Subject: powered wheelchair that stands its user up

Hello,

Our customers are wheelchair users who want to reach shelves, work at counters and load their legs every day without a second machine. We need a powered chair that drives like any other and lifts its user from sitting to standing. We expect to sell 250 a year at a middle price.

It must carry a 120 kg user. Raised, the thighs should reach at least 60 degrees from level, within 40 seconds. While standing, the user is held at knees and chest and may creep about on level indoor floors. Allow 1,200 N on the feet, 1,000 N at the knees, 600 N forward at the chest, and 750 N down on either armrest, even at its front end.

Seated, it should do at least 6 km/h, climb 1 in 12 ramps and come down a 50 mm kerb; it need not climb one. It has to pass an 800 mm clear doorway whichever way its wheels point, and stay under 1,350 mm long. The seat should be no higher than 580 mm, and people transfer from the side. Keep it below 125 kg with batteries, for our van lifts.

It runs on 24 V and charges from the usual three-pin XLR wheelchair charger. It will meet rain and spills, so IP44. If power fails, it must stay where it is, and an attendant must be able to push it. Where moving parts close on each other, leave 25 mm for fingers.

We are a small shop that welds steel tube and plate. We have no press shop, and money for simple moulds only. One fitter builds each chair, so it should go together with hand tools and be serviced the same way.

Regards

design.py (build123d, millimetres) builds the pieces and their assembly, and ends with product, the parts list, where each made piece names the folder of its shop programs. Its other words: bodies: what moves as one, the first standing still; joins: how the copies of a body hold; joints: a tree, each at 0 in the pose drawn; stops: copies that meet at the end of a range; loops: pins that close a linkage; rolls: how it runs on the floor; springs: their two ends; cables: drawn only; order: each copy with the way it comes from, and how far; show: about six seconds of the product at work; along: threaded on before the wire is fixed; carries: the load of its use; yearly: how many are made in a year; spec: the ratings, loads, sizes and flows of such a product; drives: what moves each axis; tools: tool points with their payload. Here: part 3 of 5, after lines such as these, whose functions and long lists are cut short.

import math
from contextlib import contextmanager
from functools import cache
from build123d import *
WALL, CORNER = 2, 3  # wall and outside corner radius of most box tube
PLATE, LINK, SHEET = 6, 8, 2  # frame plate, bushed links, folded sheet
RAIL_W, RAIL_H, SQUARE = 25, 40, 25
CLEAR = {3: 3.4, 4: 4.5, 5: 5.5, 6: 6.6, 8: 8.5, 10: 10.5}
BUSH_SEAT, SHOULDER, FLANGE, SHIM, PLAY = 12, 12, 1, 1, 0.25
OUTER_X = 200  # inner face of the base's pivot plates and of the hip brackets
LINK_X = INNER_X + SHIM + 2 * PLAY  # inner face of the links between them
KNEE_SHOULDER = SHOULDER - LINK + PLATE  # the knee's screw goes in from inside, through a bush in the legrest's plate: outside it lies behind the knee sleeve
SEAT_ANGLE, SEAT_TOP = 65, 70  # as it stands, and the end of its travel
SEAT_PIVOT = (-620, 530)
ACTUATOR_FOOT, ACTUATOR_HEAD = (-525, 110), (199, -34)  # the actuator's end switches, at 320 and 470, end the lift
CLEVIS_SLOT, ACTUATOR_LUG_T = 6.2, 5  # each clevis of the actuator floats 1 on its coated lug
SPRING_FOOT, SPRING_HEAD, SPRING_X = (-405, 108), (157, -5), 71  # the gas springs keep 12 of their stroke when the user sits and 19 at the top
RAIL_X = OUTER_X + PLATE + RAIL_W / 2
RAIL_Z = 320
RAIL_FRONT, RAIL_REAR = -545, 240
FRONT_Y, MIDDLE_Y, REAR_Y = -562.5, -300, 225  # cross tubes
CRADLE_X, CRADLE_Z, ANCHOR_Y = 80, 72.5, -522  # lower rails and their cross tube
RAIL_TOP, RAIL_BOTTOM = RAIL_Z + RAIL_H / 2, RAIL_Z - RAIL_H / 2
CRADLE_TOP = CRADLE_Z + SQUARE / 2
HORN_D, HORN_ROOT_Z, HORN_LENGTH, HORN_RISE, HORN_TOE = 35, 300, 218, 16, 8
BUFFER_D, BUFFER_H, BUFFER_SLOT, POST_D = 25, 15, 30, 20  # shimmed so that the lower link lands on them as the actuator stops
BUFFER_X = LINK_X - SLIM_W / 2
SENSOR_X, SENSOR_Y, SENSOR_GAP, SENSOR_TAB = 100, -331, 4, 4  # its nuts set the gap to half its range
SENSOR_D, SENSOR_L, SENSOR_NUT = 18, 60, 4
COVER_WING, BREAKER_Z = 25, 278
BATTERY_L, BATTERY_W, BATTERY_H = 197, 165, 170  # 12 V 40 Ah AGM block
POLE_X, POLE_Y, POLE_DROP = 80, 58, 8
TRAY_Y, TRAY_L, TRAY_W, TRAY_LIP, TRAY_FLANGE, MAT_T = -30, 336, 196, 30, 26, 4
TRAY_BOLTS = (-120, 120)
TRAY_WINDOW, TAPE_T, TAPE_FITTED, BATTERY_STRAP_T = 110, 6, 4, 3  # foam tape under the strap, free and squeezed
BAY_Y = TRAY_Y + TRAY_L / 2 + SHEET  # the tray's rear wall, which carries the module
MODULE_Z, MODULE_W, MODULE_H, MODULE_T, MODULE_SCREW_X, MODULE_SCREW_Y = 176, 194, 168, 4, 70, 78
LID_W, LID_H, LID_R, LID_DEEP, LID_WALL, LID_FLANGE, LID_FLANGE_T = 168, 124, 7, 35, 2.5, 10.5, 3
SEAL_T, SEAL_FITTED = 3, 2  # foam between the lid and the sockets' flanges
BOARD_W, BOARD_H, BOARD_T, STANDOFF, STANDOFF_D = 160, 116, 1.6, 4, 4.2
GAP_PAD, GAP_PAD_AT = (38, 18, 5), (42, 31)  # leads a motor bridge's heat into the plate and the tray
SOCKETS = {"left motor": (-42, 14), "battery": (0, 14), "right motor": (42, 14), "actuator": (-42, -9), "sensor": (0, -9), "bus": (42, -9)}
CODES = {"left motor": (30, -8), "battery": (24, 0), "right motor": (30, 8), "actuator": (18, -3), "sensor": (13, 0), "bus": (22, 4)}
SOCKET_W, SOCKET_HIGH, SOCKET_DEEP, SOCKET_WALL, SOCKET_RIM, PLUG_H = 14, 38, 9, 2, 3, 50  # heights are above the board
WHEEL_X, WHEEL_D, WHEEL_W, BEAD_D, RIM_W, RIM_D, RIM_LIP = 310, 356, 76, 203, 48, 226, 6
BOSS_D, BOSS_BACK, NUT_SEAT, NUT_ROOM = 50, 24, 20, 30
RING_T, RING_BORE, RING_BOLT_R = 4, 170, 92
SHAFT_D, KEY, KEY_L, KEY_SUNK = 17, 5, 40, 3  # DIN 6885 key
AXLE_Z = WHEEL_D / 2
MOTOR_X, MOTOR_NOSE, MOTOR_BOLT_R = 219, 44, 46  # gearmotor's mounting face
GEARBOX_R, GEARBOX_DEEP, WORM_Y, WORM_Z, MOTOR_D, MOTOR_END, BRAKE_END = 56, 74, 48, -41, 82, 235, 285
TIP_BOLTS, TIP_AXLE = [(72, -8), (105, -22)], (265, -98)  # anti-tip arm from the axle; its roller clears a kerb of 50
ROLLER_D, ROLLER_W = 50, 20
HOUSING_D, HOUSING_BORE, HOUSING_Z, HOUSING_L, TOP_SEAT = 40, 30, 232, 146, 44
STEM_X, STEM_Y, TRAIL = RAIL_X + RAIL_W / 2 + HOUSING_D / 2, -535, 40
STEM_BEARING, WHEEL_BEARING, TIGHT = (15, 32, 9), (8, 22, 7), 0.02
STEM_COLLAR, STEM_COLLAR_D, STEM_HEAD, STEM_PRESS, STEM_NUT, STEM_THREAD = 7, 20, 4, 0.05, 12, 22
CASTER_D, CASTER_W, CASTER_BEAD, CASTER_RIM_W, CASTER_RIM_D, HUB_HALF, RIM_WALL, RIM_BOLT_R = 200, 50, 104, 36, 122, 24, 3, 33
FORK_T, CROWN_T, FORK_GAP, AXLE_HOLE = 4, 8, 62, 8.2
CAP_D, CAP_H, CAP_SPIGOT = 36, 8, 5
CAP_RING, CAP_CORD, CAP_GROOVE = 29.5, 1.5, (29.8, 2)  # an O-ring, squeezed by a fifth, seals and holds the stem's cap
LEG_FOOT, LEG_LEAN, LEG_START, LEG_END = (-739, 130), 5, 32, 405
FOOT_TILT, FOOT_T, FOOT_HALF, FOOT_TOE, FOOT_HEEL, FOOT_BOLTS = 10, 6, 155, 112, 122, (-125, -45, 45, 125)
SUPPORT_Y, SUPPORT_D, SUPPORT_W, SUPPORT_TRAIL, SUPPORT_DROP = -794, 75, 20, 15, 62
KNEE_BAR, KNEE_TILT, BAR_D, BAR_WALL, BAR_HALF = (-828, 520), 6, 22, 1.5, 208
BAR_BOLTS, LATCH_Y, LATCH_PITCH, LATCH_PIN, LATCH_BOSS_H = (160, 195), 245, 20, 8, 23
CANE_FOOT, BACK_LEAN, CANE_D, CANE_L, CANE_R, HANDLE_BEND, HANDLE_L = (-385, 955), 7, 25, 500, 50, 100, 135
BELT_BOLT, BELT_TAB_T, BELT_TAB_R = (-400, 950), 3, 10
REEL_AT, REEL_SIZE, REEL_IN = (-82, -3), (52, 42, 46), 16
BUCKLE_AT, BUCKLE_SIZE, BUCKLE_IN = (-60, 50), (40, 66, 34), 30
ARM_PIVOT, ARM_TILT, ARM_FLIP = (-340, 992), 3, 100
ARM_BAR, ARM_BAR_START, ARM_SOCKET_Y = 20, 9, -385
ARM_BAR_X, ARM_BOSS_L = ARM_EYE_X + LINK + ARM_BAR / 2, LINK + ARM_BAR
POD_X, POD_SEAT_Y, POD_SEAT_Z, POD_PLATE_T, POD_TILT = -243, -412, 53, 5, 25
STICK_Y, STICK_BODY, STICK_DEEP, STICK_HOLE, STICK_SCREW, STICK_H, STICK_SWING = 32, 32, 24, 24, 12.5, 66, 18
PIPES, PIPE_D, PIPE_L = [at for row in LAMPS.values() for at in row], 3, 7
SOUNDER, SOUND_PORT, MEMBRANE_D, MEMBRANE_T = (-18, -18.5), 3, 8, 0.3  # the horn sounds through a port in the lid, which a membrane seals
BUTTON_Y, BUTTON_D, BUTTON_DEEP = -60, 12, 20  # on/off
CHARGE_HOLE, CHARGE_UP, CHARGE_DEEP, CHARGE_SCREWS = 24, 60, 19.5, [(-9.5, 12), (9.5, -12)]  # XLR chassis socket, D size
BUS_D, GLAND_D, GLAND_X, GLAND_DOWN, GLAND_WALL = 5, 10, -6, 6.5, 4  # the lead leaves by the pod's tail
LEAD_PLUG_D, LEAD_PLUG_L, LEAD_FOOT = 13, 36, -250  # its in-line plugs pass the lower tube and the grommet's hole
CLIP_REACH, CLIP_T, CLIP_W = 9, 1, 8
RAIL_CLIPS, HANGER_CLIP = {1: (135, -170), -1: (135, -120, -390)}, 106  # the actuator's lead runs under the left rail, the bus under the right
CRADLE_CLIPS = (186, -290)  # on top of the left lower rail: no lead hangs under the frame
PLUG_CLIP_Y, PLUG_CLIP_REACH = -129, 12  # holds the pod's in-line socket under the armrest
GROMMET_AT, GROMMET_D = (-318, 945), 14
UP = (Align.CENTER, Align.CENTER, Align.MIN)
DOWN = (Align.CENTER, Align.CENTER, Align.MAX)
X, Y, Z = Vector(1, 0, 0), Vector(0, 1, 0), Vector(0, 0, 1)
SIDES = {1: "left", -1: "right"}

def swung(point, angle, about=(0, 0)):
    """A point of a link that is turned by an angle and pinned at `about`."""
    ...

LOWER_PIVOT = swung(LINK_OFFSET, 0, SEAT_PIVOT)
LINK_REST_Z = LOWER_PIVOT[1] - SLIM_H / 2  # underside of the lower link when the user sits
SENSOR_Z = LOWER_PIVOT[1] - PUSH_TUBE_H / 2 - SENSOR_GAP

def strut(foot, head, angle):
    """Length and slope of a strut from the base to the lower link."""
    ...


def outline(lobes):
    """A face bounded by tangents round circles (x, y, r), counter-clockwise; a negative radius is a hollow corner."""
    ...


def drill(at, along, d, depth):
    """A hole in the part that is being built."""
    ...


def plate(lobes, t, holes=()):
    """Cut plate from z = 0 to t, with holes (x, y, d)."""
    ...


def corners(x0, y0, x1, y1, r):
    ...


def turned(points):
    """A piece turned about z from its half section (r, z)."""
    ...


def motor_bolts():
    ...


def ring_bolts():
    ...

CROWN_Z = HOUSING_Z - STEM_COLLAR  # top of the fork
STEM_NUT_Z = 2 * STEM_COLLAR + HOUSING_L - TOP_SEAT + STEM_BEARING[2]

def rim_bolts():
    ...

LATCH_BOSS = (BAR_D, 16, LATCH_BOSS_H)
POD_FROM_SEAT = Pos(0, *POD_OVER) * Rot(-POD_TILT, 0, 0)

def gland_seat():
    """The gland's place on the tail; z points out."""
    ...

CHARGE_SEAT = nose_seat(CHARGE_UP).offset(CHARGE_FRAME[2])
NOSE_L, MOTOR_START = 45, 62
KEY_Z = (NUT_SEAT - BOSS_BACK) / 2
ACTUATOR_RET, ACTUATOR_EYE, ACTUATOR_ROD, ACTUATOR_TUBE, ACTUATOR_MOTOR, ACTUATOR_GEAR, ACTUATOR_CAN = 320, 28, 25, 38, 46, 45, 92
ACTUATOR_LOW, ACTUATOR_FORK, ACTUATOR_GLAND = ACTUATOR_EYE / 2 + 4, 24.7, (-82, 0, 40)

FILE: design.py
def make_actuator_housing():
    top = ACTUATOR_RET - ACTUATOR_ROD / 2 - 9
    with BuildPart() as part:
        with BuildSketch(Plane.XY.offset(ACTUATOR_LOW)):
            with Locations((-ACTUATOR_MOTOR / 2, 0)):
                SlotCenterToCenter(ACTUATOR_MOTOR, ACTUATOR_MOTOR + 6)
        extrude(amount=ACTUATOR_GEAR)
        fillet(part.edges().group_by(Axis.Z)[0] + part.edges().group_by(Axis.Z)[-1], 2.5)
        Box(ACTUATOR_EYE, ACTUATOR_FORK, ACTUATOR_LOW + 2, align=UP)
        Cylinder(ACTUATOR_EYE / 2, ACTUATOR_FORK, rotation=(90, 0, 0))
        drill((0, -ACTUATOR_EYE, 0), Y, 10.2, 2 * ACTUATOR_EYE)
        with Locations((0, 0, -2)):
            Box(2 * ACTUATOR_EYE, CLEVIS_SLOT, ACTUATOR_EYE, mode=Mode.SUBTRACT)
        with Locations(Plane(ACTUATOR_GLAND, z_dir=X)):
            Cylinder(5, 12, align=UP)  # cable gland
        with Locations((0, 0, top)):
            Cylinder(ACTUATOR_TUBE / 2, top - ACTUATOR_LOW - ACTUATOR_GEAR, align=DOWN)
            Cylinder(ACTUATOR_TUBE / 2 + 1.5, 14, align=DOWN)  # wiper
        drill((0, 0, ACTUATOR_LOW + ACTUATOR_GEAR - 2), Z, ACTUATOR_ROD + 0.3, ACTUATOR_RET)
    return part.part


def make_actuator_motor():
    with BuildPart() as part:
        with Locations((-ACTUATOR_MOTOR, 0, ACTUATOR_LOW + ACTUATOR_GEAR)):
            Cylinder(ACTUATOR_MOTOR / 2 - 2, ACTUATOR_CAN, align=UP)
        fillet(part.edges().group_by(Axis.Z)[-1], 3)
    return part.part


def make_actuator_rod():
    tip = ACTUATOR_RET + ACTUATOR_ROD / 2
    with BuildPart() as part:
        with Locations((0, 0, tip)):
            Cylinder(ACTUATOR_ROD / 2, tip - ACTUATOR_LOW - ACTUATOR_GEAR, align=DOWN)
        chamfer(part.edges().group_by(Axis.Z)[-1], 2)
        drill((0, -ACTUATOR_ROD, ACTUATOR_RET), Y, 10.2, 2 * ACTUATOR_ROD)
        with Locations((0, 0, ACTUATOR_RET + 2)):
            Box(2 * ACTUATOR_ROD, CLEVIS_SLOT, ACTUATOR_ROD, mode=Mode.SUBTRACT)
            with Locations(*[(0, s * (ACTUATOR_FORK / 2 + 1), 0) for s in SIDES]):
                Box(ACTUATOR_ROD, 2, ACTUATOR_ROD, mode=Mode.SUBTRACT)
    return part.part


def make_battery():
    with BuildPart() as part:
        with BuildSketch():
            RectangleRounded(BATTERY_L, BATTERY_W, 5)
        extrude(amount=BATTERY_H)
        for s in SIDES:
            with Locations((s * (POLE_X + 5), POLE_Y + 5, BATTERY_H)):
                Box(40, 44, POLE_DROP + 4, align=DOWN, mode=Mode.SUBTRACT)
            with Locations((s * POLE_X, POLE_Y, BATTERY_H - POLE_DROP)):
                Cylinder(8, 4, align=DOWN)
            drill((s * POLE_X, POLE_Y, BATTERY_H - POLE_DROP), -Z, 6, 12)
    return part.part


def make_pole_boot():
    """Pushed onto the screw's head; its tunnel covers the terminal's neck."""
    with BuildPart() as part:
        add(turned([(8.1, -3), (9.6, -3), (9.6, 3), (6.5, 8.5), (0, 8.5), (0, 7), (4.85, 7), (4.85, 1.5), (8.1, 1.5)]))
        with BuildSketch(Plane.YZ.offset(6.5)):
            SlotCenterToCenter(RING_TERMINAL_BARREL, 10, rotation=90)
            split(bisect_by=Plane.XZ, keep=Keep.BOTTOM)
        extrude(amount=12)
        with BuildSketch(Plane.YZ.offset(6.5)):
            SlotCenterToCenter(RING_TERMINAL_BARREL, 7, rotation=90)
            with Locations((0, -3)):
                Rectangle(7, 6)
        extrude(amount=12, mode=Mode.SUBTRACT)
    return part.part

def make_foam_tape():
    return plate(corners(-15, 2 - BATTERY_W, 15, BATTERY_W - 2, 0), TAPE_T)


def make_gap_pad():
    w, l, t = GAP_PAD
    return plate(corners(-w / 2, -l / 2, w / 2, l / 2, 0), t)


def make_light_pipe():
    return turned([(0, -PIPE_L), (PIPE_D / 2, -PIPE_L), (PIPE_D / 2, 0), (0, 0)])


def make_horn_membrane():
    return turned([(0, 0), (MEMBRANE_D / 2, 0), (MEMBRANE_D / 2, MEMBRANE_T), (0, MEMBRANE_T)])


def make_seat_sensor():
    """Its sensing face lies on z = 0."""
    r = SENSOR_D / 2
    return turned([(0, -SENSOR_L), (r - 1, -SENSOR_L), (r, 1 - SENSOR_L), (r, -0.8), (r - 0.8, 0), (0, 0)])


BREAKER_DEEP = 34


def make_breaker():
    with BuildPart() as part:
        Box(30, 16, BREAKER_DEEP, align=DOWN)
        Cylinder(6, 12, align=UP)
        Cylinder(3.5, 18, align=UP)  # reset button
        with Locations((8, 0, -BREAKER_DEEP)):
            Box(6.3, 0.8, 8, align=DOWN)  # line terminal
        with Locations((10, -12, 4 - BREAKER_DEEP)):
            Box(6.3, 8, 0.8)  # load terminal
    return part.part


BOOT_WALL, BOOT_GRIP, BOOT_LIP = 2, 0.4, 0.3  # it is so much tighter than the breaker's case, and squeezed so far on the cover
BOOT_NECK_D, BOOT_NECK_L, BOOT_ROOM = 11.6, 26, (8.6, 20)  # room for a push-on terminal
BREAKER_TABS = [((8, 0, -BREAKER_DEEP), -Z), ((10, -8, 4 - BREAKER_DEEP), -Y)]


def make_breaker_boot():
    """Slides over the breaker from behind; the leads' terminals are then pushed in through its necks, and the lower one keeps it there."""
    w, deep = BOOT_WALL, BREAKER_DEEP + BOOT_LIP
    with BuildPart() as part:
        with Locations((0, 0, BOOT_LIP)):
            Box(30 + 2 * w, 16 + 2 * w, deep + w, align=DOWN)
        with Locations((10, -9.5, BOOT_LIP)):
            Box(14, 19, deep + w, align=DOWN)
        for at, way in BREAKER_TABS:
            with Locations(Plane(at, z_dir=way)):
                Cylinder(BOOT_NECK_D / 2, BOOT_NECK_L, align=UP)
        with Locations((0, 0, BOOT_LIP)):
            Box(30 - BOOT_GRIP, 16 - BOOT_GRIP, deep, align=DOWN, mode=Mode.SUBTRACT)
        with Locations((10, -8.5, BOOT_LIP)):
            Box(9, 17, deep, align=DOWN, mode=Mode.SUBTRACT)  # lets the load terminal pass
        for at, way in BREAKER_TABS:
            drill(at, way, *BOOT_ROOM)
            drill(at, way, 5, BOOT_NECK_L)
    return part.part


SOCKET_SEAT = LID_DEEP - LID_WALL - SEAL_FITTED - STANDOFF - BOARD_T  # top of a socket's flange
CATCH_Z, CATCH_W, BARB = 33, 6, 0.5


def socket_hollow(name, play):
    """The section of a plug's nose, with the groove for its socket's rib."""
    wide, rib = CODES[name]
    with BuildSketch() as section:
        RectangleRounded(wide - 2 * SOCKET_WALL - play, SOCKET_W - 2 * SOCKET_WALL - play, 1)
        with Locations((rib, SOCKET_WALL - SOCKET_W / 2)):
            Rectangle(2 + play, 5 + play, mode=Mode.SUBTRACT)
    return section.sketch


def make_half_bridge():
    """Package TO-263-7; its pins point to +y."""
    with BuildPart() as part:
        Box(10, 9.25, 4.4, align=UP)
        with Locations((0, -1, 0)):
            Box(10, 9.25, 1.27, align=UP)
        with GridLocations(1.27, 0, 7, 1), Locations((0, 6.9, 0)):
            Box(0.6, 4.8, 0.5, align=UP)  # gull wings
    return part.part


def socket(name):
    """Stands on the board; its flange seals under the lid, and a notch in its side takes the plug's latch."""
    wide = CODES[name][0]
    with BuildPart() as part:
        with BuildSketch():
            RectangleRounded(wide, SOCKET_W, 3)
        extrude(amount=SOCKET_HIGH)
        with BuildSketch(Plane.XY.offset(SOCKET_SEAT)):
            RectangleRounded(wide + 2 * SOCKET_RIM, SOCKET_W + 2 * SOCKET_RIM, 3 + SOCKET_RIM)
        extrude(amount=-2)
        extrude(socket_hollow(name, 0).moved(Pos(0, 0, SOCKET_HIGH)), SOCKET_DEEP, dir=-Z, mode=Mode.SUBTRACT)
        with Locations((0, SOCKET_W / 2, CATCH_Z)):
            Box(CATCH_W + 0.4, 2 * BARB + 0.4, 2.4, mode=Mode.SUBTRACT)
    return part.part


def plug(name):
    """In its socket's frame; its contacts and its seal are inside it"""
    side = SOCKET_W / 2
    with BuildPart() as part:
        with BuildSketch(Plane.XY.offset(SOCKET_HIGH)):
            RectangleRounded(CODES[name][0], SOCKET_W - 1, 3)
        extrude(amount=PLUG_H - SOCKET_HIGH)
        extrude(socket_hollow(name, 0.2).moved(Pos(0, 0, SOCKET_HIGH)), SOCKET_DEEP - 0.5, dir=-Z)
        with BuildSketch(Plane.YZ):
            Polygon((side - 1, PLUG_H), (side - 1, PLUG_H - 2), (side + 0.1, PLUG_H - 2), (side + 0.1, CATCH_Z + 1.1), (side - BARB, CATCH_Z + 1.1), (side - BARB, CATCH_Z + 0.6),
                    (side + 0.1, CATCH_Z - 1.1), (side + 1.3, CATCH_Z - 1.1), (side + 1.3, PLUG_H), align=None)
        extrude(amount=CATCH_W / 2, both=True)
    return part.part


def make_left_motor_socket():
    return socket("left motor")


def make_left_motor_plug():
    return plug("left motor")


def make_right_motor_socket():
    return socket("right motor")


def make_right_motor_plug():
    return plug("right motor")


def make_battery_socket():
    return socket("battery")


def make_battery_plug():
    return plug("battery")


def make_actuator_socket():
    return socket("actuator")


def make_actuator_plug():
    return plug("actuator")


def make_sensor_socket():
    return socket("sensor")


def make_sensor_plug():
    return plug("sensor")


def make_bus_socket():
    return socket("bus")


def make_bus_plug():
    return plug("bus")


def make_lead_plug():
    """The pod's half of the in-line connector; the halves meet at z = 0."""
    r, bore = LEAD_PLUG_D / 2, BUS_D / 2
    return turned([(bore, -8), (4, -8), (4, 0), (r, 0), (r, 12), (r - 1, 13), (r - 1, LEAD_PLUG_L - 10), (bore + 1, LEAD_PLUG_L), (bore, LEAD_PLUG_L)])


def make_lead_socket():
    r, bore = LEAD_PLUG_D / 2, BUS_D / 2
    return turned([(bore, -LEAD_PLUG_L), (bore + 1, -LEAD_PLUG_L), (r - 1, 10 - LEAD_PLUG_L), (r - 1, -13), (r, -12), (r, 0), (4.05, 0), (4.05, -8.2), (bore, -8.2)])


CHARGE_FLANGE, CHARGE_CUPS = 2, 4


def make_charge_socket():
    """Female XLR, whose live contacts lie deep in its insert; z = 0 lies on the pod."""
    poles = [swung((4, 0), 90 * k) for k in range(3)]
    with BuildPart() as part:
        with BuildSketch():
            RectangleRounded(26, 31, 3.5)
            with Locations(*CHARGE_SCREWS):
                Circle(1.6, mode=Mode.SUBTRACT)
        extrude(amount=CHARGE_FLANGE)
        Cylinder(CHARGE_HOLE / 2 - 0.2, CHARGE_DEEP, align=DOWN)
        with BuildSketch(Plane.XY.offset(CHARGE_FLANGE)):
            Circle(9.6)
            Circle(7.9, mode=Mode.SUBTRACT)
            with Locations(*poles):
                Circle(1.3)
        extrude(amount=-14, mode=Mode.SUBTRACT)
        with Locations(*[(x, y, -CHARGE_DEEP) for x, y in poles]):
            Cylinder(1.4, CHARGE_CUPS, align=DOWN)
    return part.part


def make_power_button():
    r = BUTTON_D / 2
    return turned([(0, -BUTTON_DEEP), (3, -BUTTON_DEEP), (3, 4 - BUTTON_DEEP), (r - 0.5, 4 - BUTTON_DEEP), (r - 0.5, -10), (r, -10), (r, 0), (r + 2.5, 0), (r + 2, 2), (r, 2), (r - 0.5, 4.5), (0, 5)])


def belt_end(side, at, size, inward, knee):
    """A case on a steel tab. The tab lies on z = 0, its bolt at the origin, and x points to the rear on the left hip and ahead on the right."""
    (x, y), (wide, high, deep), r = (side * at[0], at[1]), size, BELT_TAB_R
    with BuildPart() as part:
        with BuildSketch():
            for a, b in (((0, 0), (side * knee, 0)), ((side * knee, 0), (x, y))):
                SlotArc(Edge.make_line(a, b), 2 * r)
            Circle(CLEAR[8] / 2, mode=Mode.SUBTRACT)
        extrude(amount=BELT_TAB_T)
        with BuildSketch(Plane.XY.offset(-inward)):
            with Locations((x, y)):
                RectangleRounded(wide, high, 9)
        case = extrude(amount=deep, mode=Mode.PRIVATE)
        add(case.fillet(3, case.edges().filter_by(Axis.Z, reverse=True)))
    return part.part


def make_belt_retractor():
    return belt_end(1, REEL_AT, REEL_SIZE, REEL_IN, -50)


def make_belt_tongue():
    """Hangs at the retractor's mouth, in its frame; the webbing is wound in."""
    mouth, middle = REEL_AT[0] - REEL_SIZE[0] / 2, REEL_SIZE[2] / 2 - REEL_IN
    with BuildPart() as part:
        with BuildSketch(Plane((mouth, REEL_AT[1], middle), x_dir=-X, z_dir=Y)):
            Polygon((0, -19), (8, -19), (14, -10), (32, -10), (32, 10), (14, 10), (8, 19), (0, 19), align=None)
            with Locations((23, 0)):
                Rectangle(8, 10, mode=Mode.SUBTRACT)
        extrude(amount=1.25, both=True)
    return part.part


def make_belt_buckle():
    with BuildPart() as part:
        add(belt_end(-1, BUCKLE_AT, BUCKLE_SIZE, BUCKLE_IN, BUCKLE_AT[0]))
        with Locations((-BUCKLE_AT[0], BUCKLE_AT[1] + BUCKLE_SIZE[1] / 2, BUCKLE_SIZE[2] / 2 - BUCKLE_IN)):
            Box(21, 60, 3, mode=Mode.SUBTRACT)  # for the tongue
            with Locations((0, 0, 8)):
                Box(20, 4, 8)  # release button
    return part.part


CLIP_R, PLUG_CLIP_R = BUS_D / 2 + CLIP_T, LEAD_PLUG_D / 2 + CLIP_T


def p_clip(r, reach):
    with BuildPart() as part:
        with BuildSketch(Plane.XZ):
            with Locations((-CLIP_W / 2 - 0.5, 0)):
                Rectangle(reach + CLIP_W / 2, 2 * CLIP_T, align=(Align.MIN, Align.MIN))
            with Locations((reach, r)):
                Circle(r)
                Circle(r - CLIP_T, mode=Mode.SUBTRACT)
        extrude(amount=CLIP_W / 2, both=True)
        drill((0, 0, 0), Z, CLEAR[4], 2 * CLIP_T)
    return part.part


def make_cable_clip():
    return p_clip(CLIP_R, CLIP_REACH)


def make_plug_clip():
    return p_clip(PLUG_CLIP_R, PLUG_CLIP_REACH)


def make_grommet():
    r, bore = GROMMET_D / 2, BUS_D / 2
    with BuildPart() as part:
        add(turned([(bore + 1, -2), (r, -2), (r + 1, 0), (r, 0), (r, PLATE), (r + 1, PLATE), (r, PLATE + 2), (bore + 1, PLATE + 2), (bore, PLATE + 1), (bore, -1)]))
        Box(0.3, GROMMET_D, 4 * PLATE, align=(Align.CENTER, Align.MIN, Align.CENTER), mode=Mode.SUBTRACT)  # slit for the lead
    return part.part


def make_roller():
    r, h = ROLLER_D / 2, ROLLER_W - 0.4
    with BuildPart() as part:
        with BuildSketch(Plane.XZ):
            with Locations((r - 6, h / 2)):
                RectangleRounded(12, h - 2, 5)
            with Locations((4.1, h / 2)):
                Rectangle(4, h, align=(Align.MIN, Align.CENTER))
                Rectangle(r - 10, h - 8, align=(Align.MIN, Align.CENTER))
        revolve(axis=Axis.Z)
    return part.part


SUPPORT_HEAD_H, SUPPORT_GAP = 6, 24


def make_support_head():
    """Stem and bearing cup of the support caster; z = 0 seats on its plunger."""
    r = CAP_D / 2 - 0.5
    return turned([(0, -18.1), (9, -18.1), (9, -15.1), (5, -15.1), (5, -SUPPORT_HEAD_H), (r, -SUPPORT_HEAD_H), (r, -2), (r - 2, 0), (5, 0), (5, 24), (4, 25), (0, 25)])


def make_support_fork():
    top = -SUPPORT_HEAD_H - 0.1
    with BuildPart() as part:
        with Locations((0, 0, top)):
            Cylinder(CAP_D / 2 - 1, 8.9, align=DOWN)
        cheek = outline([(-9, top - 2, 0), (-12, top - 20, 0), (SUPPORT_TRAIL, -SUPPORT_DROP, 8), (SUPPORT_TRAIL + 5, top - 30, 0), (9, top - 2, 0)])
        for x in (SUPPORT_GAP / 2, -SUPPORT_GAP / 2 - 2.5):
            extrude(Plane.YZ.offset(x) * cheek, 2.5, dir=X)
        drill((-SUPPORT_GAP, SUPPORT_TRAIL, -SUPPORT_DROP), X, 8, 2 * SUPPORT_GAP)
        drill((0, 0, 0), -Z, 10.2, 20)
    return part.part


def make_support_axle():
    """With its head and its cap nut."""
    seat = SUPPORT_GAP / 2 + 2.5
    end = [(3.98, seat), (6.5, seat), (6.5, seat + 5), (5.5, seat + 8), (3, seat + 10.5), (0, seat + 11)]
    return turned([(r, -z) for r, z in reversed(end)] + end)


def make_support_wheel():
    r = SUPPORT_D / 2
    with BuildPart() as part:
        with BuildSketch(Plane.XZ):
            with Locations((r - 9.5, 0)):
                RectangleRounded(19, SUPPORT_W, 9)
            with Locations((4.05, 0)):
                Rectangle(6, SUPPORT_GAP - 0.4, align=(Align.MIN, Align.CENTER))
                Rectangle(r - 14, SUPPORT_W - 8, align=(Align.MIN, Align.CENTER))
        revolve(axis=Axis.Z)
    return part.part


LATCH_THREAD, LATCH_TRAVEL = 26, 8


def make_latch_body():
    with BuildPart() as part:
        with BuildSketch():
            RegularPolygon(9.5, 6, major_radius=False)
        extrude(amount=8)
        Cylinder(LATCH_BOSS[1] / 2, LATCH_THREAD, align=DOWN)
        drill((0, 0, 8), -Z, LATCH_PIN + 0.05, LATCH_THREAD + 8)
    return part.part


def make_latch_plunger():
    r, tip = LATCH_PIN / 2 - 0.02, -LATCH_THREAD - LATCH_TRAVEL
    return turned([(0, tip), (r - 0.5, tip), (r, tip + 0.5), (r, 8), (11, 8), (11, 21), (15.5, 26), (15.5, 35), (13.5, 37), (0, 37)])


def make_joystick_base():
    """Hall-effect stick; z = 0 lies under the lid, and its gaiter stands through it."""
    r = STICK_HOLE / 2 - 0.3
    with BuildPart() as part:
        with BuildSketch():
            RectangleRounded(STICK_BODY, STICK_BODY, 3)
        extrude(amount=-STICK_DEEP)
        add(turned([(0, 0), (r, 0), (r, 6), (r - 2, 8), (r - 0.5, 10), (r - 2.5, 12), (r - 1.5, 14), (r - 3, 16), (0, 16)]))
        with Locations((0, 0, 4)):
            Sphere(7.1, mode=Mode.SUBTRACT)
            Cone(3.4, 8, 12, align=UP, mode=Mode.SUBTRACT)
        for s in SIDES:
            drill((s * STICK_SCREW, s * STICK_SCREW, 0), -Z, 3, 7)
    return part.part


def make_joystick_gimbal():
    with BuildPart() as part:
        Sphere(7)
        Sphere(4.6, mode=Mode.SUBTRACT)
        Box(14, 5.2, 8, align=UP, mode=Mode.SUBTRACT)
    return part.part


def make_joystick():
    with BuildPart() as part:
        Sphere(4.5)
        Cylinder(2.5, STICK_H - 20, align=UP)
        with Locations((0, 0, STICK_H - 11)):
            Sphere(11)
            Cone(5, 10.5, 22, align=DOWN)
    return part.part

# Catalogue units

RING_TERMINAL_HOLE = 6.4  # hole in the ring
RING_TERMINAL_B = 12  # ring's outer diameter
RING_TERMINAL_T = 1  # ring thickness
RING_TERMINAL_F = 13  # from the stud's axis to the sleeve
RING_TERMINAL_H = 13.5  # sleeve length
RING_TERMINAL_BARREL = 5.6  # barrel's outer diameter; its bore is BARREL - 2 T
RING_TERMINAL_BARRELL = 6.2  # barrel length
RING_TERMINAL_SLEEVE = 6.7  # sleeve diameter before crimping


def make_ring_terminal_terminal():
    with BuildPart() as terminal:
        with BuildSketch():
            Circle(RING_TERMINAL_B / 2)
            with Locations((RING_TERMINAL_F / 2 - 0.1, 0)):
                Rectangle(RING_TERMINAL_F - 0.2, 0.85 * RING_TERMINAL_BARREL)  # the neck, which runs into the barrel
            Circle(RING_TERMINAL_HOLE / 2, mode=Mode.SUBTRACT)
        extrude(amount=RING_TERMINAL_T)
        with BuildSketch(Plane.YZ.offset(RING_TERMINAL_F - 0.8)):
            with Locations((0, RING_TERMINAL_BARREL / 2)):
                Circle(RING_TERMINAL_BARREL / 2)
                Circle(RING_TERMINAL_BARREL / 2 - RING_TERMINAL_T, mode=Mode.SUBTRACT)
        extrude(amount=RING_TERMINAL_BARRELL)
    return terminal.part


def make_ring_terminal_sleeve():
    with BuildPart() as sleeve:
        with BuildSketch(Plane.YZ.offset(RING_TERMINAL_F)):
            with Locations((0, RING_TERMINAL_BARREL / 2)):
                Circle(RING_TERMINAL_SLEEVE / 2)
                Circle(RING_TERMINAL_BARREL / 2 + 0.03, mode=Mode.SUBTRACT)
        extrude(amount=RING_TERMINAL_H)
        fillet(sleeve.edges().filter_by(GeomType.CIRCLE).group_by(Axis.X)[-1].sort_by(SortBy.RADIUS)[-1], 0.2)
    return sleeve.part


GAS_SPRING_EYES_L = 455  # length extended, between the eyes' middles: the pins are that far apart 18 degrees past the top of the lift
GAS_SPRING_EYES_STROKE = 185  # stroke
GAS_SPRING_EYES_ROD = 8  # rod diameter
GAS_SPRING_EYES_TUBE = 18  # tube diameter
GAS_SPRING_EYES_BODY = 227  # tube length
GAS_SPRING_EYES_PIN = 8.1  # hole in the eye
GAS_SPRING_EYES_EYE = 16  # eye's outer diameter
GAS_SPRING_EYES_T = 10  # eye's thickness
GAS_SPRING_EYES_END = 20  # eye's middle to its shoulder


def gas_spring_eyes_helper(x, way):
    with BuildPart() as eye:  # a flat eye at x, its neck pointing along way
        Cylinder(GAS_SPRING_EYES_EYE / 2, GAS_SPRING_EYES_T)
        with Locations((way * (GAS_SPRING_EYES_END - 3) / 2, 0, 0)):
            Box(GAS_SPRING_EYES_END - 3, 0.8 * GAS_SPRING_EYES_EYE, GAS_SPRING_EYES_T)
        with Locations(Location((way * (GAS_SPRING_EYES_END - 1.5), 0, 0), (0, 90, 0))):
            Cylinder(0.45 * GAS_SPRING_EYES_EYE, 3)  # the round shoulder
        Cylinder(GAS_SPRING_EYES_PIN / 2, GAS_SPRING_EYES_T, mode=Mode.SUBTRACT)
    return eye.part.moved(Location((x, 0, 0)))


def make_gas_spring_eyes_tube():
    with BuildPart() as tube:
        with Locations(Location((GAS_SPRING_EYES_END, 0, 0), (0, 90, 0))):
            Cylinder(GAS_SPRING_EYES_TUBE / 2, GAS_SPRING_EYES_BODY, align=(Align.CENTER, Align.CENTER, Align.MIN))
        fillet(tube.faces().sort_by(Axis.X)[0].edges(), 0.2 * GAS_SPRING_EYES_TUBE)
        fillet(tube.faces().sort_by(Axis.X)[-1].edges(), 0.1 * GAS_SPRING_EYES_TUBE)
        with Locations(Location((GAS_SPRING_EYES_END + GAS_SPRING_EYES_BODY - 0.6 * GAS_SPRING_EYES_TUBE, 0, 0), (0, 90, 0))):
            Torus(GAS_SPRING_EYES_TUBE / 2 + 0.6, 1.2, mode=Mode.SUBTRACT)  # the groove rolled in to hold the rod's guide
        with Locations(Location((GAS_SPRING_EYES_END + GAS_SPRING_EYES_BODY, 0, 0), (0, 90, 0))):
            Cylinder(GAS_SPRING_EYES_ROD / 2 + 0.1, GAS_SPRING_EYES_BODY - 6, align=(Align.CENTER, Align.CENTER, Align.MAX), mode=Mode.SUBTRACT)
        add(gas_spring_eyes_helper(0, 1))
    return tube.part


def make_gas_spring_eyes_rod():
    with BuildPart() as rod:
        with Locations(Location((GAS_SPRING_EYES_L - GAS_SPRING_EYES_END, 0, 0), (0, 90, 0))):
            Cylinder(GAS_SPRING_EYES_ROD / 2, GAS_SPRING_EYES_L - 2 * GAS_SPRING_EYES_END - 8 - GAS_SPRING_EYES_STROKE, align=(Align.CENTER, Align.CENTER, Align.MAX))  # its inner end stops short of the tube's end when pushed in
        add(gas_spring_eyes_helper(GAS_SPRING_EYES_L, -1))
    return rod.part


# The pieces: material and finish of what is made, name and data of what is bought

STEEL, STRONG_STEEL, TOUGH_STEEL, FREE_CUTTING = "mild steel S235", "structural steel S355", "alloy steel 42CrMo4", "free-cutting steel 11SMnPb30"
STAINLESS, ALLOY, SHEET_ALLOY, ACETAL = "stainless steel 303", "aluminium 6061-T6", "aluminium 5052-H32", "acetal (POM)"
BLACK, PAD_SKIN, FABRIC = "black paint", "#3a3b39 plastic", "#4b4d50 fabric"
MADE = {
    (STEEL, BLACK): ["Left rail", "Right rail", "Rail cap", "Front cross tube", "Cross tube", "Hanger", "Lower rail", "Crush sleeve", "Anchor tube", "Tie tube", "Centre tie", "Pivot plate", "Stem housing",
                     "Stem gusset", "Horn", "Spring foot", "Buffer post", "Sensor tab", "Anti tip arm", "Battery strap",
                     "Fork crown", "Fork cheek", "Seat rail", "Seat cross tube", "Knee ear", "Hip ear", "Link eye",
                     "Spring head", "Control link", "Leg tube", "Leg sleeve", "Knee plate", "Foot cheek", "Foot hanger", "Foot tube", "Support stay", "Support lug", "Support socket",
                     "Sleeve post", "Knee sleeve", "Latch boss", "Knee arm", "Hip bracket", "Stop pin", "Arm stub", "Cane", "Back cross tube", "Stem socket",
                     "Arm boss", "Arm eye", "Arm web", "Guide sleeve", "Arm rib", "Strap clamp"],
    (STRONG_STEEL, BLACK): ["Motor plate", "Actuator foot", "Actuator head", "Lower tube", "Push tube", "Calf bow", "Knee bar", "Arm bar", "Left arm plate", "Right arm plate"],
    (TOUGH_STEEL, "blackened steel"): ["Caster stem"],
    ("spring steel", "blackened steel"): ["Support spring"],
    (STAINLESS, "stainless steel"): ["Support plunger"],
    (STEEL, "chrome"): ["Support bracket", "Headrest stem", "Headrest plate", "Pod post", "Pod plate"],
    (FREE_CUTTING, "chrome"): ["Long spacer", "Short spacer", "Guide rod"],
    (STEEL, "zinc steel"): ["Stem collar", "Stem spacer", "Hub spacer", "Axle spacer"],
    (ALLOY, "polished aluminium"): ["Horn cap", "Stem cap", "Knee saddle"],
    (ALLOY, "aluminium"): ["Sling batten", "Pad base"],
    (ALLOY, "#3d9be9 paint"): ["Knee collar"],
    (SHEET_ALLOY, "aluminium"): ["Module plate", "Rim ring", "Seat pan", "Arm cap"],
    (ALLOY, "#a9a59e paint"): ["Side guard"],
    (ALLOY, BLACK): ["Pad plate"],
    (SHEET_ALLOY, BLACK): ["Footplate", "Battery tray", "Front cover", "Rear cover"],
    ("aluminium A356", "aluminium"): ["Drive hub"],
    ("PA6-GF30", "black plastic"): ["Caster rim"],
    ("ABS", "black plastic"): ["Shroud"],
    ("PC-ABS V0", "black plastic"): ["Module lid"],
    (ACETAL, "black plastic"): ["Sleeve liner", "Arm nose"],
    ("PA12", "#2c2e2f plastic"): ["Pod base", "Pod lid"],
    ("foam", "black rubber"): ["Lid gasket", "Socket gasket", "Pod gasket"],  # closed cells
    ("rubber", "#454b49 rubber"): ["Battery mat", "Foot mat"],
    ("rubber", "black rubber"): ["Breaker boot"],
    ("rubber EPDM", "grey rubber"): ["Key mat"],
    ("foam", PAD_SKIN): ["Knee pad", "Calf pad", "Arm pad", "Headrest pad", "Seat foam", "Back foam"],
    ("fabric", FABRIC): ["Seat cover", "Back cover", "Back sling", "Left strap", "Right strap"],
    ("FR4", "green"): ["Power board", "Keypad board"],
}


def thread(male, d, pitch, start, end):
    return {"male": male, "d": d, "pitch": pitch, "from": list(start), "to": list(end)}


def unit(name, material, finish, grams, *threads):
    return {"bought": name, "material": material, "finish": finish, "grams": grams, **({"threads": list(threads)} if threads else {})}


def shoulder_unit(d, length, m, grams):
    pitch, stub = {6: (1, 11), 8: (1.25, 13)}[m]
    return unit(f"shoulder screw {d} x {length}, M{m}, ISO 7379, 12.9", "alloy steel 12.9", "chrome", grams, thread(True, m, pitch, (0, 0, -2.6), (0, 0, -stub)))


GEARMOTOR = "wheelchair gear motor 24 V 350 W, 36:1, 106 rpm, 25 N m, with spring-applied brake 4 N m and release lever with a switch in the brake's lead"
ACTUATOR = "seat-lift linear actuator with clevis ends and end switches, 24 V, 6000 N, 5 mm/s, stroke 150"
GAS_SPRING = f"gas spring with eyes 8/18, stroke {GAS_SPRING_EYES_STROKE}, length {GAS_SPRING_EYES_L}, 600 N"
SUPPORT = "swivel castor 75 x 20, polyurethane wheel, stem M10 x 25, 80 kg"
LATCH = "index plunger M16x1.5, pin 8, travel 8, no rest position"
STICK = "Hall-effect joystick 5 V, two axes with two opposed outputs each, spring-centred, with gaiter, panel seal and knob, IP65"
RETRACTOR = "retractable lap belt 38 wide, with tongue and anchor tab, 3 kN"
LEAD_PLUGS = "in-line cable connector pair, 5 poles, 7 A, keyed, IP67"
POLES = {"left motor": "2 poles 50 A and 2 poles 2 A", "battery": "2 poles 80 A", "right motor": "2 poles 50 A and 2 poles 2 A", "actuator": "2 poles 15 A", "sensor": "4 poles 2 A", "bus": "5 poles 7 A"}
TERMINAL = "crimp ring terminal M6, yellow, 4-6 mm2"
TYRE_GREY = "#c4c3bb rubber"
BOUGHT = {
    **{f"{SIDES[s].title()} gearbox": unit(GEARMOTOR, "aluminium and steel", "dark grey paint", 2100, *[thread(False, 8, 1.25, (x, y, 0), (x, y, -14)) for x, y in motor_bolts()]) for s in SIDES},
    "Drive motor": unit(GEARMOTOR, "steel and copper", BLACK, 3900),
    "Drive shaft": unit(GEARMOTOR, "steel C45", "steel", 500, thread(True, 12, 1.75, (0, 0, NUT_SEAT), (0, 0, NUT_SEAT + 18))),
    "Actuator housing": unit(ACTUATOR, "aluminium and zinc", BLACK, 891),
    "Actuator motor": unit(ACTUATOR, "steel", BLACK, 525),
    "Actuator rod": unit(ACTUATOR, "stainless steel", "chrome", 564),
    "Gas spring tube": unit(GAS_SPRING, STEEL, BLACK, 148),
    "Gas spring rod": unit(GAS_SPRING, "steel C35", "chrome", 109),
    "Drive tyre": unit("foam-filled wheelchair tyre 3.00-8, grey, 140 kg", "rubber", TYRE_GREY, 2100),
    "Caster tyre": unit("solid polyurethane wheelchair tyre 200 x 50, grey, 120 kg", "rubber", TYRE_GREY, 700),
    "Roller": unit("anti-tip wheel 50 x 20, plain bore 8, 60 kg", "PA6", "#a9c3cf plastic", 32),
    "Support head": unit(SUPPORT, "zinc steel", BLACK, 55, thread(True, 10, 1.5, (0, 0, 0), (0, 0, 25))),
    "Support fork": unit(SUPPORT, "zinc steel", BLACK, 125),
    "Support axle": unit(SUPPORT, "zinc steel", "chrome", 25),
    "Support wheel": unit(SUPPORT, "polyurethane", "#a9c3cf plastic", 85),
    "Latch body": unit(LATCH, "stainless steel", "chrome", 35, thread(True, 16, 1.5, (0, 0, 0), (0, 0, -LATCH_THREAD))),
    "Latch plunger": unit(LATCH, "stainless steel", "chrome", 130),
    "Battery": unit("sealed lead battery 12 V 40 Ah AGM, M6 terminals", "lead and ABS", "#2b2d30 plastic", 13000,
                    *[thread(False, 6, 1, (s * POLE_X, POLE_Y, BATTERY_H - POLE_DROP), (s * POLE_X, POLE_Y, BATTERY_H - POLE_DROP - 12)) for s in SIDES]),
    "Ring terminal": unit(TERMINAL, "copper, tinned", "tin", 1.87),
    "Terminal sleeve": unit(TERMINAL, "pvc", "yellow plastic", 0.19),
    **{f"{name.capitalize()} {end}": unit(f"sealed latching {kind}, coding {code}, {POLES[name]}, IP65", "PA6 and brass", "black plastic", grams)
       for code, name in zip("ABCDEF", SOCKETS) for end, kind, grams in (("socket", "board socket", 12), ("plug", "cable plug", 9))},
    "Half bridge": unit("integrated half bridge BTN8982TA, TO-263-7, 40 V, 10 mOhm, current limit 55 A", "epoxy and copper", "black plastic", 1.5),
    "Lead plug": unit(LEAD_PLUGS, "PA6 and brass", "black plastic", 7),
    "Lead socket": unit(LEAD_PLUGS, "PA6 and brass", "black plastic", 7),
    "Cable clip": unit("nylon P-clip for 5 mm cable, 8 wide", "PA6", "black plastic", 0.5),
    "Plug clip": unit("nylon P-clip for 13 mm, 8 wide", "PA6", "black plastic", 0.9),
    "Grommet": unit("slit rubber grommet, bore 5, for a 14 mm hole in 6 mm plate", "rubber", "black rubber", 2),
    "Breaker": unit("thermal circuit breaker 50 A 32 V dc, push to reset, panel bush M12", "phenolic", "black plastic", 30, thread(True, 12, 1, (0, 0, 0), (0, 0, 12))),
    "Reset boot": unit("push-button sealing boot on its own nut M12x1, 18 across flats, IP67", "silicone and brass", "black rubber", 10, thread(False, 12, 1, (0, 0, 0), (0, 0, 6))),
    "Pole boot": unit("insulating boot for an M6 battery terminal", "rubber", "black rubber", 2),
    "Foam tape": unit("self-adhesive closed-cell foam tape 30 x 6", "foam", "black rubber", 8),
    "Gap pad": unit("self-adhesive thermal gap pad, 5 thick, 6 W/mK", "silicone", "grey rubber", 11),
    "Light pipe": unit("light pipe 3 x 7", "PC", "clear", 0.06),
    "Horn membrane": unit("self-adhesive acoustic vent 8 mm, water-repellent polyester mesh, IP54", "PET", "black plastic", 0.02),
    "Seat sensor": unit("inductive proximity sensor M18x1 x 60, range 8, 10 to 30 V dc, NPN, NO and NC outputs, 4 wires, IP67", "brass and pbt", "nickel", 55, thread(True, SENSOR_D, 1, (0, 0, -1), (0, 0, 1 - SENSOR_L))),
    "Sensor nut": unit("hex lock nut M18x1, 24 across flats, 4 high", "brass", "nickel", 8, thread(False, SENSOR_D, 1, (0, 0, 0), (0, 0, SENSOR_NUT))),
    "Cable gland": unit("cable gland M10x1 with sealing washer, for cable 4 to 6, IP68", "PA6", "black plastic", 3, thread(True, GLAND_D, 1, (0, 0, 0), (0, 0, -7))),
    "Gland nut": unit("hex lock nut M10x1, 13 across flats, 2.8 high", "brass", "nickel", 1.6, thread(False, GLAND_D, 1, (0, 0, 0), (0, 0, 2.8))),
    "Power button": unit("latching push button, panel bush M12, 1 pole, 2 A 36 V dc, IP67", "PA6 and brass", "black plastic", 6, thread(True, BUTTON_D, 0.75, (0, 0, 0), (0, 0, -10))),
    "Button nut": unit("hex lock nut M12x0.75, 14 across flats, 2 high", "brass", "nickel", 1, thread(False, BUTTON_D, 0.75, (0, 0, 0), (0, 0, 2))),
    "Wide washer": unit("large washer 5.3 x 15 x 1.2, ISO 7093", "steel", "blackened steel", 1.4),
    "Joystick base": unit(STICK, "PA6", "black rubber", 40, *[thread(False, 3, 0.5, (s * STICK_SCREW, s * STICK_SCREW, 0), (s * STICK_SCREW, s * STICK_SCREW, -7)) for s in SIDES]),
    "Joystick gimbal": unit(STICK, "PA6", "black plastic", 2),
    "Joystick": unit(STICK, "steel and PA6", "black plastic", 15),
    "Charge socket": unit("XLR chassis socket, female, D size, sealed, 3 poles, 16 A", "zinc alloy and PA6", "nickel", 22),
    "Belt retractor": unit(RETRACTOR, "steel and PP", "black plastic", 230),
    "Belt tongue": unit(RETRACTOR, "steel", "chrome", 16),
    "Belt buckle": unit("push-button buckle for a lap belt, with anchor tab, 3 kN", "steel and PP", "black plastic", 130),
    "Seat piping": unit("cloth-covered upholstery piping 4 mm", "fabric", "#6a6c6b fabric", 9),
    "Loop tape": unit("sew-on loop tape 100 wide", "fabric", "black fabric", 16),
    "Hook tape": unit("sew-on hook tape 100 wide", "fabric", "black fabric", 16),
    "Pivot screw": shoulder_unit(10, SHOULDER, 8, 21.6),
    "Knee screw": shoulder_unit(10, KNEE_SHOULDER, 8, 20.4),
    "Actuator pin": shoulder_unit(10, ACTUATOR_ROD, 8, 29.6),
    "Spring pin": shoulder_unit(8, 12, 6, 12),
    "Roller pin": shoulder_unit(8, 20, 6, 15),
    "Pivot bush": unit("flanged composite bush 10 x 12 x 9, flange 18", "mild steel strip with sintered bronze and PTFE lining", "tin-plated steel", 3.4),
    "Knee bush": unit("flanged composite bush 10 x 12 x 7, flange 18", "mild steel strip with sintered bronze and PTFE lining", "tin-plated steel", 2.9),
    "Arm bush": unit("flanged composite bush 20 x 23 x 11.5, flange 30", "mild steel strip with sintered bronze and PTFE lining", "tin-plated steel", 12),
    "Arm washer": unit("large washer 8.4 x 24 x 2, ISO 7093", "steel", "zinc steel", 6.2),
    "Guard spacer": unit("nylon spacer 5 x 15 x 8", "PA6", "black plastic", 1.4),
    "Thrust washer": unit("shim ring 10 x 16 x 1, steel, DIN 988", "steel strip, cold rolled", "steel", 1),
    "Spring shim": unit("shim ring 8 x 14 x 1, steel, DIN 988", "steel strip, cold rolled", "steel", 0.8),
    "Wheel key": unit("parallel key DIN6885 A 5 x 5 x 40, steel C45", "steel C45", "bright steel", 7.6),
    "Rail plug": unit("tube end plug or cap, plug for tube 40 x 25 x 1-2.5", "polyethylene", "black plastic", 5),
    "Slim plug": unit("tube end plug or cap, plug for tube 30 x 20 x 1-2.5", "polyethylene", "black plastic", 3.5),
    "Cable plug": unit("slit tube end plug with a 5 mm cable bush, for tube 30 x 20", "polyethylene", "black plastic", 3.4),
    "Thumb screw": unit("knurled thumb screw M4 x 25, DIN 464", "steel", "chrome", 9, thread(True, 4, 0.7, (0, 0, 0), (0, 0, -25))),
    "Wing screw": unit("wing screw M6 x 10, DIN 316, zinc steel", "malleable iron and steel 4.6", "zinc steel", 13, thread(True, 6, 1, (0, 0, 0), (0, 0, -10))),
    "Ball end": unit("ball knob 20 mm with stud M6 x 10, steel", "steel", "chrome", 34, thread(True, 6, 1, (0, 0, 0), (0, 0, -10))),
    "Hand grip": unit("push-on hand grip for 25 mm tube, 100 long", "rubber", "black rubber", 35),
    "Rubber buffer": unit("rubber buffer 25 x 15 with stud M6 x 18", "rubber", "black rubber", 19, thread(True, 6, 1, (0, 0, 0), (0, 0, -18))),
    "Stem bearing inner": {"bought": "BEARING 6002"}, "Stem bearing outer": {"bought": "BEARING 6002"},
    "Wheel bearing inner": {"bought": "BEARING 608"}, "Wheel bearing outer": {"bought": "BEARING 608"},
    "Insert": {"bought": "INSERT M4x6"}, "Stud": {"bought": "STUD M4x12"},
    "Cap ring": {"bought": f"ORING {CAP_RING}x{CAP_CORD}"}, "Standoff": {"bought": "STANDOFF M3x8"},
}
STANDARDS = {"Cap screw": "ISO4762", "Button screw": "ISO7380", "Sunk screw": "ISO10642", "Tapping screw": "TAPPING", "Lock nut": "ISO10511", "Nut": "ISO4032", "Thin nut": "ISO4035", "Dome nut": "DIN1587", "Washer": "ISO7089"}


# Where every copy lies, what it moves with, and the order in which it is fitted

PLACES, BODIES, JOINS, JOINTS, LOOPS, SPRINGS = {}, {"base": []}, [], [], [], []
STEPS = [[]]


def xyz(v):
    return [round(c, 4) + 0.0 for c in Vector(v)]


def copy_of(name, body, place):
    PLACES.setdefault(name, []).append(place)
    copy = f"{name}-{len(PLACES[name])}"
    BODIES.setdefault(body, []).append(copy)
    return copy


def put(copies, way=Z, travel=60, path=None):
    STEPS[-1].append({"put": copies, **({"path": [xyz(move) for move in path]} if path else {"from": xyz(way), "travel": travel})})


def fit(name, body, place, way=Z, travel=60, path=None, **joins):
    """One copy, brought in from `way` (in its own frame) or along a path, and joined as the keywords say."""
    copy = copy_of(name, body, place)
    put([copy], heading(place, way), travel, path)
    for how, others in joins.items():
        JOINS.extend([copy, other, how] for other in ([others] if isinstance(others, str) else others))
    return copy


@contextmanager
def group(name, way=Z, travel=300, path=None):
    STEPS.append([])
    yield
    steps = STEPS.pop()
    STEPS[-1].append({"group": name, "steps": steps})
    put(["@" + name], way, travel, path)


def heading(place, way=Z):
    return (place * Pos(way)).position - place.position


def facing(at, z, x=None):
    return Location(Plane(at, x_dir=x, z_dir=z))


def frame(at, angle=0):
    return Pos(0, *at) * Rot(angle, 0, 0)


def flat(side, x, t, at=(0, 0), angle=0):
    """A plate that stands along the chair, from x outward."""
    return frame(at, angle) * facing((x if side > 0 else -x - t, 0, 0), X, Y)


def outward(side, x, at, way=1):
    return facing((side * x, *at), X * side * way, Y * side * way)


def along_y(x, z):
    return facing((x, 0, z), Y, -X)


def along_x(y, z):
    return facing((0, y, z), X, Y)


def beyond(place, depth):
    """The far face of what a screw at `place` passes through."""
    return place * Pos(0, 0, -depth) * Rot(180, 0, 0)


def screw(kind, size, body, place):
    return fit(f"{kind} {size}", body, place, travel=float(size.split("x")[1]) + 5)


def bolt(kind, size, body, place, grip, nut_kind="Lock nut"):
    screw(kind, size, body, place)
    fit(f"{nut_kind} {size.split('x')[0]}", body, beyond(place, grip), travel=16)


def hinge(name, on, moves, at, axis=X, kind="hinge", **more):
    JOINTS.append({"name": name, "type": kind, "on": on, "moves": moves, "at": xyz(at), "axis": xyz(axis), **more})


def loop(a, b, at):
    LOOPS.append({"between": [a, b], "at": xyz(at), "axis": xyz(X)})


def bush(body, side, at, eye):
    fit("Pivot bush", body, outward(side, LINK_X + LINK, at), travel=15, press=eye)


def pivot(body, side, at, seat_x, way, path=None, name="Pivot screw", shoulder=SHOULDER, thick=PLATE):
    """Two shims, the shoulder screw and its nut on the plate face at seat_x; way 1 has the head outside."""
    seat = outward(side, seat_x, at, way)
    fit("Thrust washer", body, seat * Pos(0, 0, PLAY), Y, 25)
    fit("Thrust washer", body, seat * Pos(0, 0, shoulder - PLAY - SHIM), travel=15)
    fit(name, body, seat, travel=28, path=path)
    fit("Thin nut M8" if thick > PLATE else "Nut M8", body, beyond(seat, thick), travel=12)


def capped(size, body, place, grip):
    """A button screw with a washer and a dome nut on the far side."""
    far, d = beyond(place, grip), size.split("x")[0]
    screw("Button screw", size, body, place)
    fit(f"Washer {d}", body, far, travel=16)
    fit(f"Dome nut {d}", body, far * Pos(0, 0, 1.6), travel=16)


def clip(body, place):
    fit("Cable clip", body, place, travel=15)
    screw("Tapping screw", "4.2x13", body, place * Pos(0, 0, 2 * CLIP_T))


def stem_cap(name, body, place, seat):
    with group(f"{name} cap", heading(place), 15):
        fit("Stem cap", body, place)
        ring_ = copy_of("Cap ring", body, place * Pos(0, 0, -CAP_SPIGOT / 2))
        STEPS[-1].append({"put": [ring_], "in_place": "opened"})  # stretched over the spigot
    JOINS.append([ring_, seat, "press"])


def roller(name, body, side, x, at, way):
    seat = outward(side, x, at, way)
    fit("Roller", name, seat * Pos(0, 0, 0.2), travel=30)
    fit("Roller pin", body, seat, travel=35)
    fit("Nut M6", body, beyond(seat, PLATE), travel=12)
    hinge(name, body, name, seat.position)


SEAT, LOWER = frame(SEAT_PIVOT, SEAT_ANGLE), frame(LOWER_PIVOT, SEAT_ANGLE)
LEG, FOOT, KNEE_UNIT = frame(LEG_FOOT, -LEG_LEAN), frame(LEG_FOOT, -FOOT_TILT), frame(KNEE_BAR, -KNEE_TILT)
BACK, ARM = frame(CANE_FOOT, -BACK_LEAN), frame(ARM_PIVOT, ARM_TILT)
POD_UNDER = ARM * Pos(POD_X, POD_SEAT_Y, POD_SEAT_Z)
POD = POD_UNDER * POD_FROM_SEAT
GLAND, CHARGER = POD * Location(gland_seat()), POD * Location(CHARGE_SEAT)
ARM_RUN = (-ARM_BAR_X - PLUG_CLIP_REACH, -ARM_BAR / 2 - PLUG_CLIP_R)

TRAY = Pos(0, TRAY_Y, CRADLE_TOP)
MODULE = facing((0, BAY_Y, MODULE_Z), Y, -X)
BREAKER = facing((0, REAR_Y + SQUARE / 2, BREAKER_Z), Y, -X)
SENSOR_SEAT = Pos(SENSOR_X, SENSOR_Y, RAIL_TOP - CORNER)
ACTUATOR_L, ACTUATOR_SLOPE = strut(ACTUATOR_FOOT, ACTUATOR_HEAD, SEAT_ANGLE)
ACTUATOR_AT = frame(ACTUATOR_FOOT, ACTUATOR_SLOPE) * facing((0, 0, 0), Y, Z)
LIFT_RANGE = [-SEAT_ANGLE, SEAT_TOP - SEAT_ANGLE]
FOLLOW_RANGE = [-LIFT_RANGE[1], -LIFT_RANGE[0]]


def strut_ranges(foot, head):
    """Stroke and swing of a strut over the lift."""
    now, ends = strut(foot, head, SEAT_ANGLE), [strut(foot, head, a) for a in range(SEAT_TOP + 1)]
    return [[round(f(e[k] for e in ends) - now[k], 2) for f in (min, max)] for k in (0, 1)]


def stroke_to(angle):
    """The actuator's stroke from this stand to another angle of the seat."""
    return round(strut(ACTUATOR_FOOT, ACTUATOR_HEAD, angle)[0] - ACTUATOR_L, 2)


def horn_place(s):
    toe, rise = math.radians(HORN_TOE), math.radians(HORN_RISE)
    ahead = Vector(-s * math.sin(toe), -math.cos(toe), 0)
    return facing((s * STEM_X, STEM_Y, HORN_ROOT_Z), ahead * math.cos(rise) + Z * math.sin(rise), Z.cross(ahead))


def base_frame():
    b = "base"
    lower = {s: fit("Lower rail", b, along_y(s * CRADLE_X, CRADLE_Z), Y) for s in (1,)}
    anchor = fit("Anchor tube", b, along_x(ANCHOR_Y, CRADLE_Z), -Z, weld=lower[1])
    tie = fit("Centre tie", b, along_x(0, CRADLE_Z), -Z, weld=lower[1])
    lower[-1] = fit("Lower rail", b, along_y(-CRADLE_X, CRADLE_Z), X, weld=[anchor, tie])
    ties = {s: fit("Tie tube", b, outward(s, 0, (0, CRADLE_Z)), weld=lower[s]) for s in SIDES}
    fit("Actuator foot", b, flat(1, -ACTUATOR_LUG_T / 2, ACTUATOR_LUG_T, ACTUATOR_FOOT), Y, weld=anchor)
    hangers = {}
    for s in SIDES:
        fit("Spring foot", b, flat(s, SPRING_X + GAS_SPRING_EYES_T / 2 + 0.5, PLATE, SPRING_FOOT), Y, weld=lower[s])
        for y in TRAY_BOLTS:
            fit("Crush sleeve", b, Pos(s * CRADLE_X, TRAY_Y + y, CRADLE_TOP - SQUARE), weld=lower[s])
        for y, turn in ((FRONT_Y, 180), (REAR_Y, 0)):
            hangers.setdefault(y, []).append(fit("Hanger", b, Pos(s * CRADLE_X, y, 0) * Rot(0, 0, turn), weld=lower[s]))
    front = fit("Front cross tube", b, along_x(FRONT_Y, RAIL_Z), Y, weld=hangers[FRONT_Y])
    rear = fit("Cross tube", b, along_x(REAR_Y, RAIL_Z), Y, weld=hangers[REAR_Y])
    plates = {s: fit("Pivot plate", b, flat(s, OUTER_X, PLATE, SEAT_PIVOT), Z * s, weld=front) for s in SIDES}
    rails = {s: fit(f"{SIDES[s].title()} rail", b, along_y(s * RAIL_X, RAIL_Z), X * -s, weld=[plates[s], rear]) for s in SIDES}
    middle = fit("Cross tube", b, along_x(MIDDLE_Y, RAIL_Z), Y, weld=list(rails.values()))
    fit("Sensor tab", b, SENSOR_SEAT * Pos(0, 0, -SENSOR_TAB), weld=middle)
    for s in SIDES:
        fit("Buffer post", b, Pos(s * BUFFER_X, MIDDLE_Y, RAIL_TOP), weld=middle)
        fit("Motor plate", b, flat(s, MOTOR_X, PLATE, (0, AXLE_Z)), Z * s, weld=[rails[s], ties[s]])
        fit("Rail cap", b, facing((s * RAIL_X, RAIL_FRONT, RAIL_Z), -Y, X), weld=rails[s])
        housing = fit("Stem housing", b, Pos(s * STEM_X, STEM_Y, HOUSING_Z), X * s, weld=rails[s])
        fit("Stem gusset", b, Pos(s * STEM_X, STEM_Y, RAIL_Z) * Rot(0, 90 - 90 * s, 0) * Pos(0, 0, -LINK / 2), Y, weld=[rails[s], housing])
        horn = fit("Horn", b, horn_place(s), weld=housing)
        HOUSINGS[s], HORNS[s] = housing, horn
    for s in SIDES:
        fit("Horn cap", b, horn_place(s) * Pos(0, 0, HORN_LENGTH), travel=15, press=HORNS[s])
        fit("Rail plug", b, facing((s * RAIL_X, RAIL_REAR, RAIL_Z), Y, X), travel=15, press=rails[s])
        fit("Rubber buffer", b, Pos(s * BUFFER_X, MIDDLE_Y, LINK_REST_Z - BUFFER_H), travel=25)
    for y in CRADLE_CLIPS:
        clip(b, facing((CRADLE_X, y, CRADLE_TOP), Z, Y))
    for s in SIDES:
        for y in RAIL_CLIPS[s]:
            clip(b, facing((s * RAIL_X, y, RAIL_BOTTOM), -Z, X * -s))
        clip(b, facing((s * CRADLE_X, REAR_Y - SQUARE / 2, HANGER_CLIP), -Y, Z))
    with group("seat sensor", travel=70):
        fit("Seat sensor", b, Pos(SENSOR_X, SENSOR_Y, SENSOR_Z))
        fit("Sensor nut", b, SENSOR_SEAT)
    fit("Sensor nut", b, beyond(SENSOR_SEAT, SENSOR_TAB), travel=60)
    clip(b, facing((SENSOR_X + CLIP_REACH, MIDDLE_Y, RAIL_BOTTOM), -Z, -X))


HOUSINGS, HORNS = {}, {}


def motor_place(s):
    return facing((s * (MOTOR_X + WORM_Z), -MOTOR_START, AXLE_Z + WORM_Y), -Y, X)


def drive(s):
    side, face, wheel = SIDES[s], outward(s, MOTOR_X, (0, AXLE_Z)), outward(s, WHEEL_X, (0, AXLE_Z))
    body = f"{side} wheel"
    put([copy_of(f"{side.title()} gearbox", "base", face), copy_of("Drive motor", "base", motor_place(s)), copy_of("Drive shaft", body, wheel)], path=[Y * -120, X * 220 * s])
    for x, y in motor_bolts():
        screw("Cap screw", "M8x16", "base", face * Pos(x, y, PLATE))
    fit("Anti tip arm", "base", flat(s, MOTOR_X + PLATE, PLATE, (0, AXLE_Z)), Z * s)
    for y, z in TIP_BOLTS:
        bolt("Cap screw", "M8x25", "base", outward(s, MOTOR_X + 2 * PLATE, (y, AXLE_Z + z)), 2 * PLATE)
    roller(f"{side} anti-tip wheel", "base", s, MOTOR_X + PLATE, (TIP_AXLE[0], AXLE_Z + TIP_AXLE[1]), -1)
    fit("Wheel key", body, wheel * facing((SHAFT_D / 2 - KEY_SUNK, 0, KEY_Z), X, Z), travel=10)
    with group(body, X * s, 80):
        fit("Drive hub", body, wheel)
        fit("Drive tyre", body, wheel, -Z, 70)
        fit("Rim ring", body, beyond(wheel, RIM_W / 2))
        for x, y in ring_bolts():
            screw("Button screw", "M5x12", body, beyond(wheel * Pos(x, y, 0), RIM_W / 2 + RING_T))
    fit("Washer M12", body, wheel * Pos(0, 0, NUT_SEAT), travel=25)
    fit("Lock nut M12", body, wheel * Pos(0, 0, NUT_SEAT + 2.5), travel=25)
    hinge(body, "base", body, wheel.position)


def bearing(name, inner_body, outer_body, place, way, seat):
    inner, outer = copy_of(f"{name} inner", inner_body, place), copy_of(f"{name} outer", outer_body, place)
    put([inner, outer], heading(place, way), 45)
    JOINS.append([outer, seat, "press"])


def caster(s):
    fork, wheel = f"{SIDES[s]} caster", f"{SIDES[s]} caster wheel"
    foot, crown, axle = Pos(s * STEM_X, STEM_Y, HOUSING_Z), Pos(s * STEM_X, STEM_Y, CROWN_Z), outward(s, STEM_X, (STEM_Y + TRAIL, CASTER_D / 2))
    wide = STEM_BEARING[2]
    bearing("Stem bearing", fork, "base", foot, -Z, HOUSINGS[s])
    fit("Stem spacer", fork, foot * Pos(0, 0, wide), travel=HOUSING_L)
    bearing("Stem bearing", fork, "base", foot * Pos(0, 0, HOUSING_L - TOP_SEAT), Z, HOUSINGS[s])
    with group(fork, -Z, 170):
        yoke = fit("Fork crown", fork, crown * Pos(0, 0, -CROWN_T))
        for t in SIDES:
            fit("Fork cheek", fork, crown * flat(t, FORK_GAP / 2, FORK_T), Z * t, weld=yoke)
        fit("Caster stem", fork, crown, -Z, 170, press=yoke)
        fit("Stem collar", fork, crown, travel=150)
        with group(wheel, -Z, 150):
            rims = [fit("Caster rim", wheel, axle)]
            fit("Caster tyre", wheel, axle, -Z)
            rims.append(fit("Caster rim", wheel, axle * Rot(180, 0, 0)))
            for x, y in rim_bolts():
                bolt("Button screw", "M5x16", wheel, axle * Pos(x, y, RIM_WALL), 2 * RIM_WALL)
            ends = [axle * Rot(turn, 0, 0) * Pos(0, 0, HUB_HALF - WHEEL_BEARING[2]) for turn in (0, 180)]
            bearing("Wheel bearing", fork, wheel, ends[0], Z, rims[0])
            fit("Hub spacer", fork, ends[1] * Rot(180, 0, 0), -Z)
            bearing("Wheel bearing", fork, wheel, ends[1], Z, rims[1])
            for end in ends:
                fit("Axle spacer", fork, end * Pos(0, 0, WHEEL_BEARING[2]))
        capped("M8x80", fork, beyond(axle, FORK_GAP / 2 + FORK_T), FORK_GAP + 2 * FORK_T)
    fit("Stem collar", fork, crown * Pos(0, 0, STEM_NUT_Z - STEM_COLLAR))
    fit("Washer M12", fork, crown * Pos(0, 0, STEM_NUT_Z))
    fit("Lock nut M12", fork, crown * Pos(0, 0, STEM_NUT_Z + 2.5))
    stem_cap(fork, "base", foot * Pos(0, 0, HOUSING_L), HOUSINGS[s])
    hinge(fork, "base", fork, foot.position, Z)
    hinge(wheel, fork, wheel, axle.position)


def battery_place(k):
    return TRAY * Rot(0, 0, 180 * k) * Pos(0, -BATTERY_W / 2, SHEET + MAT_T)


def pole_place(k, s):
    return battery_place(k) * Pos(s * POLE_X, POLE_Y, BATTERY_H - POLE_DROP) * Rot(0, 0, 90 - 90 * s)
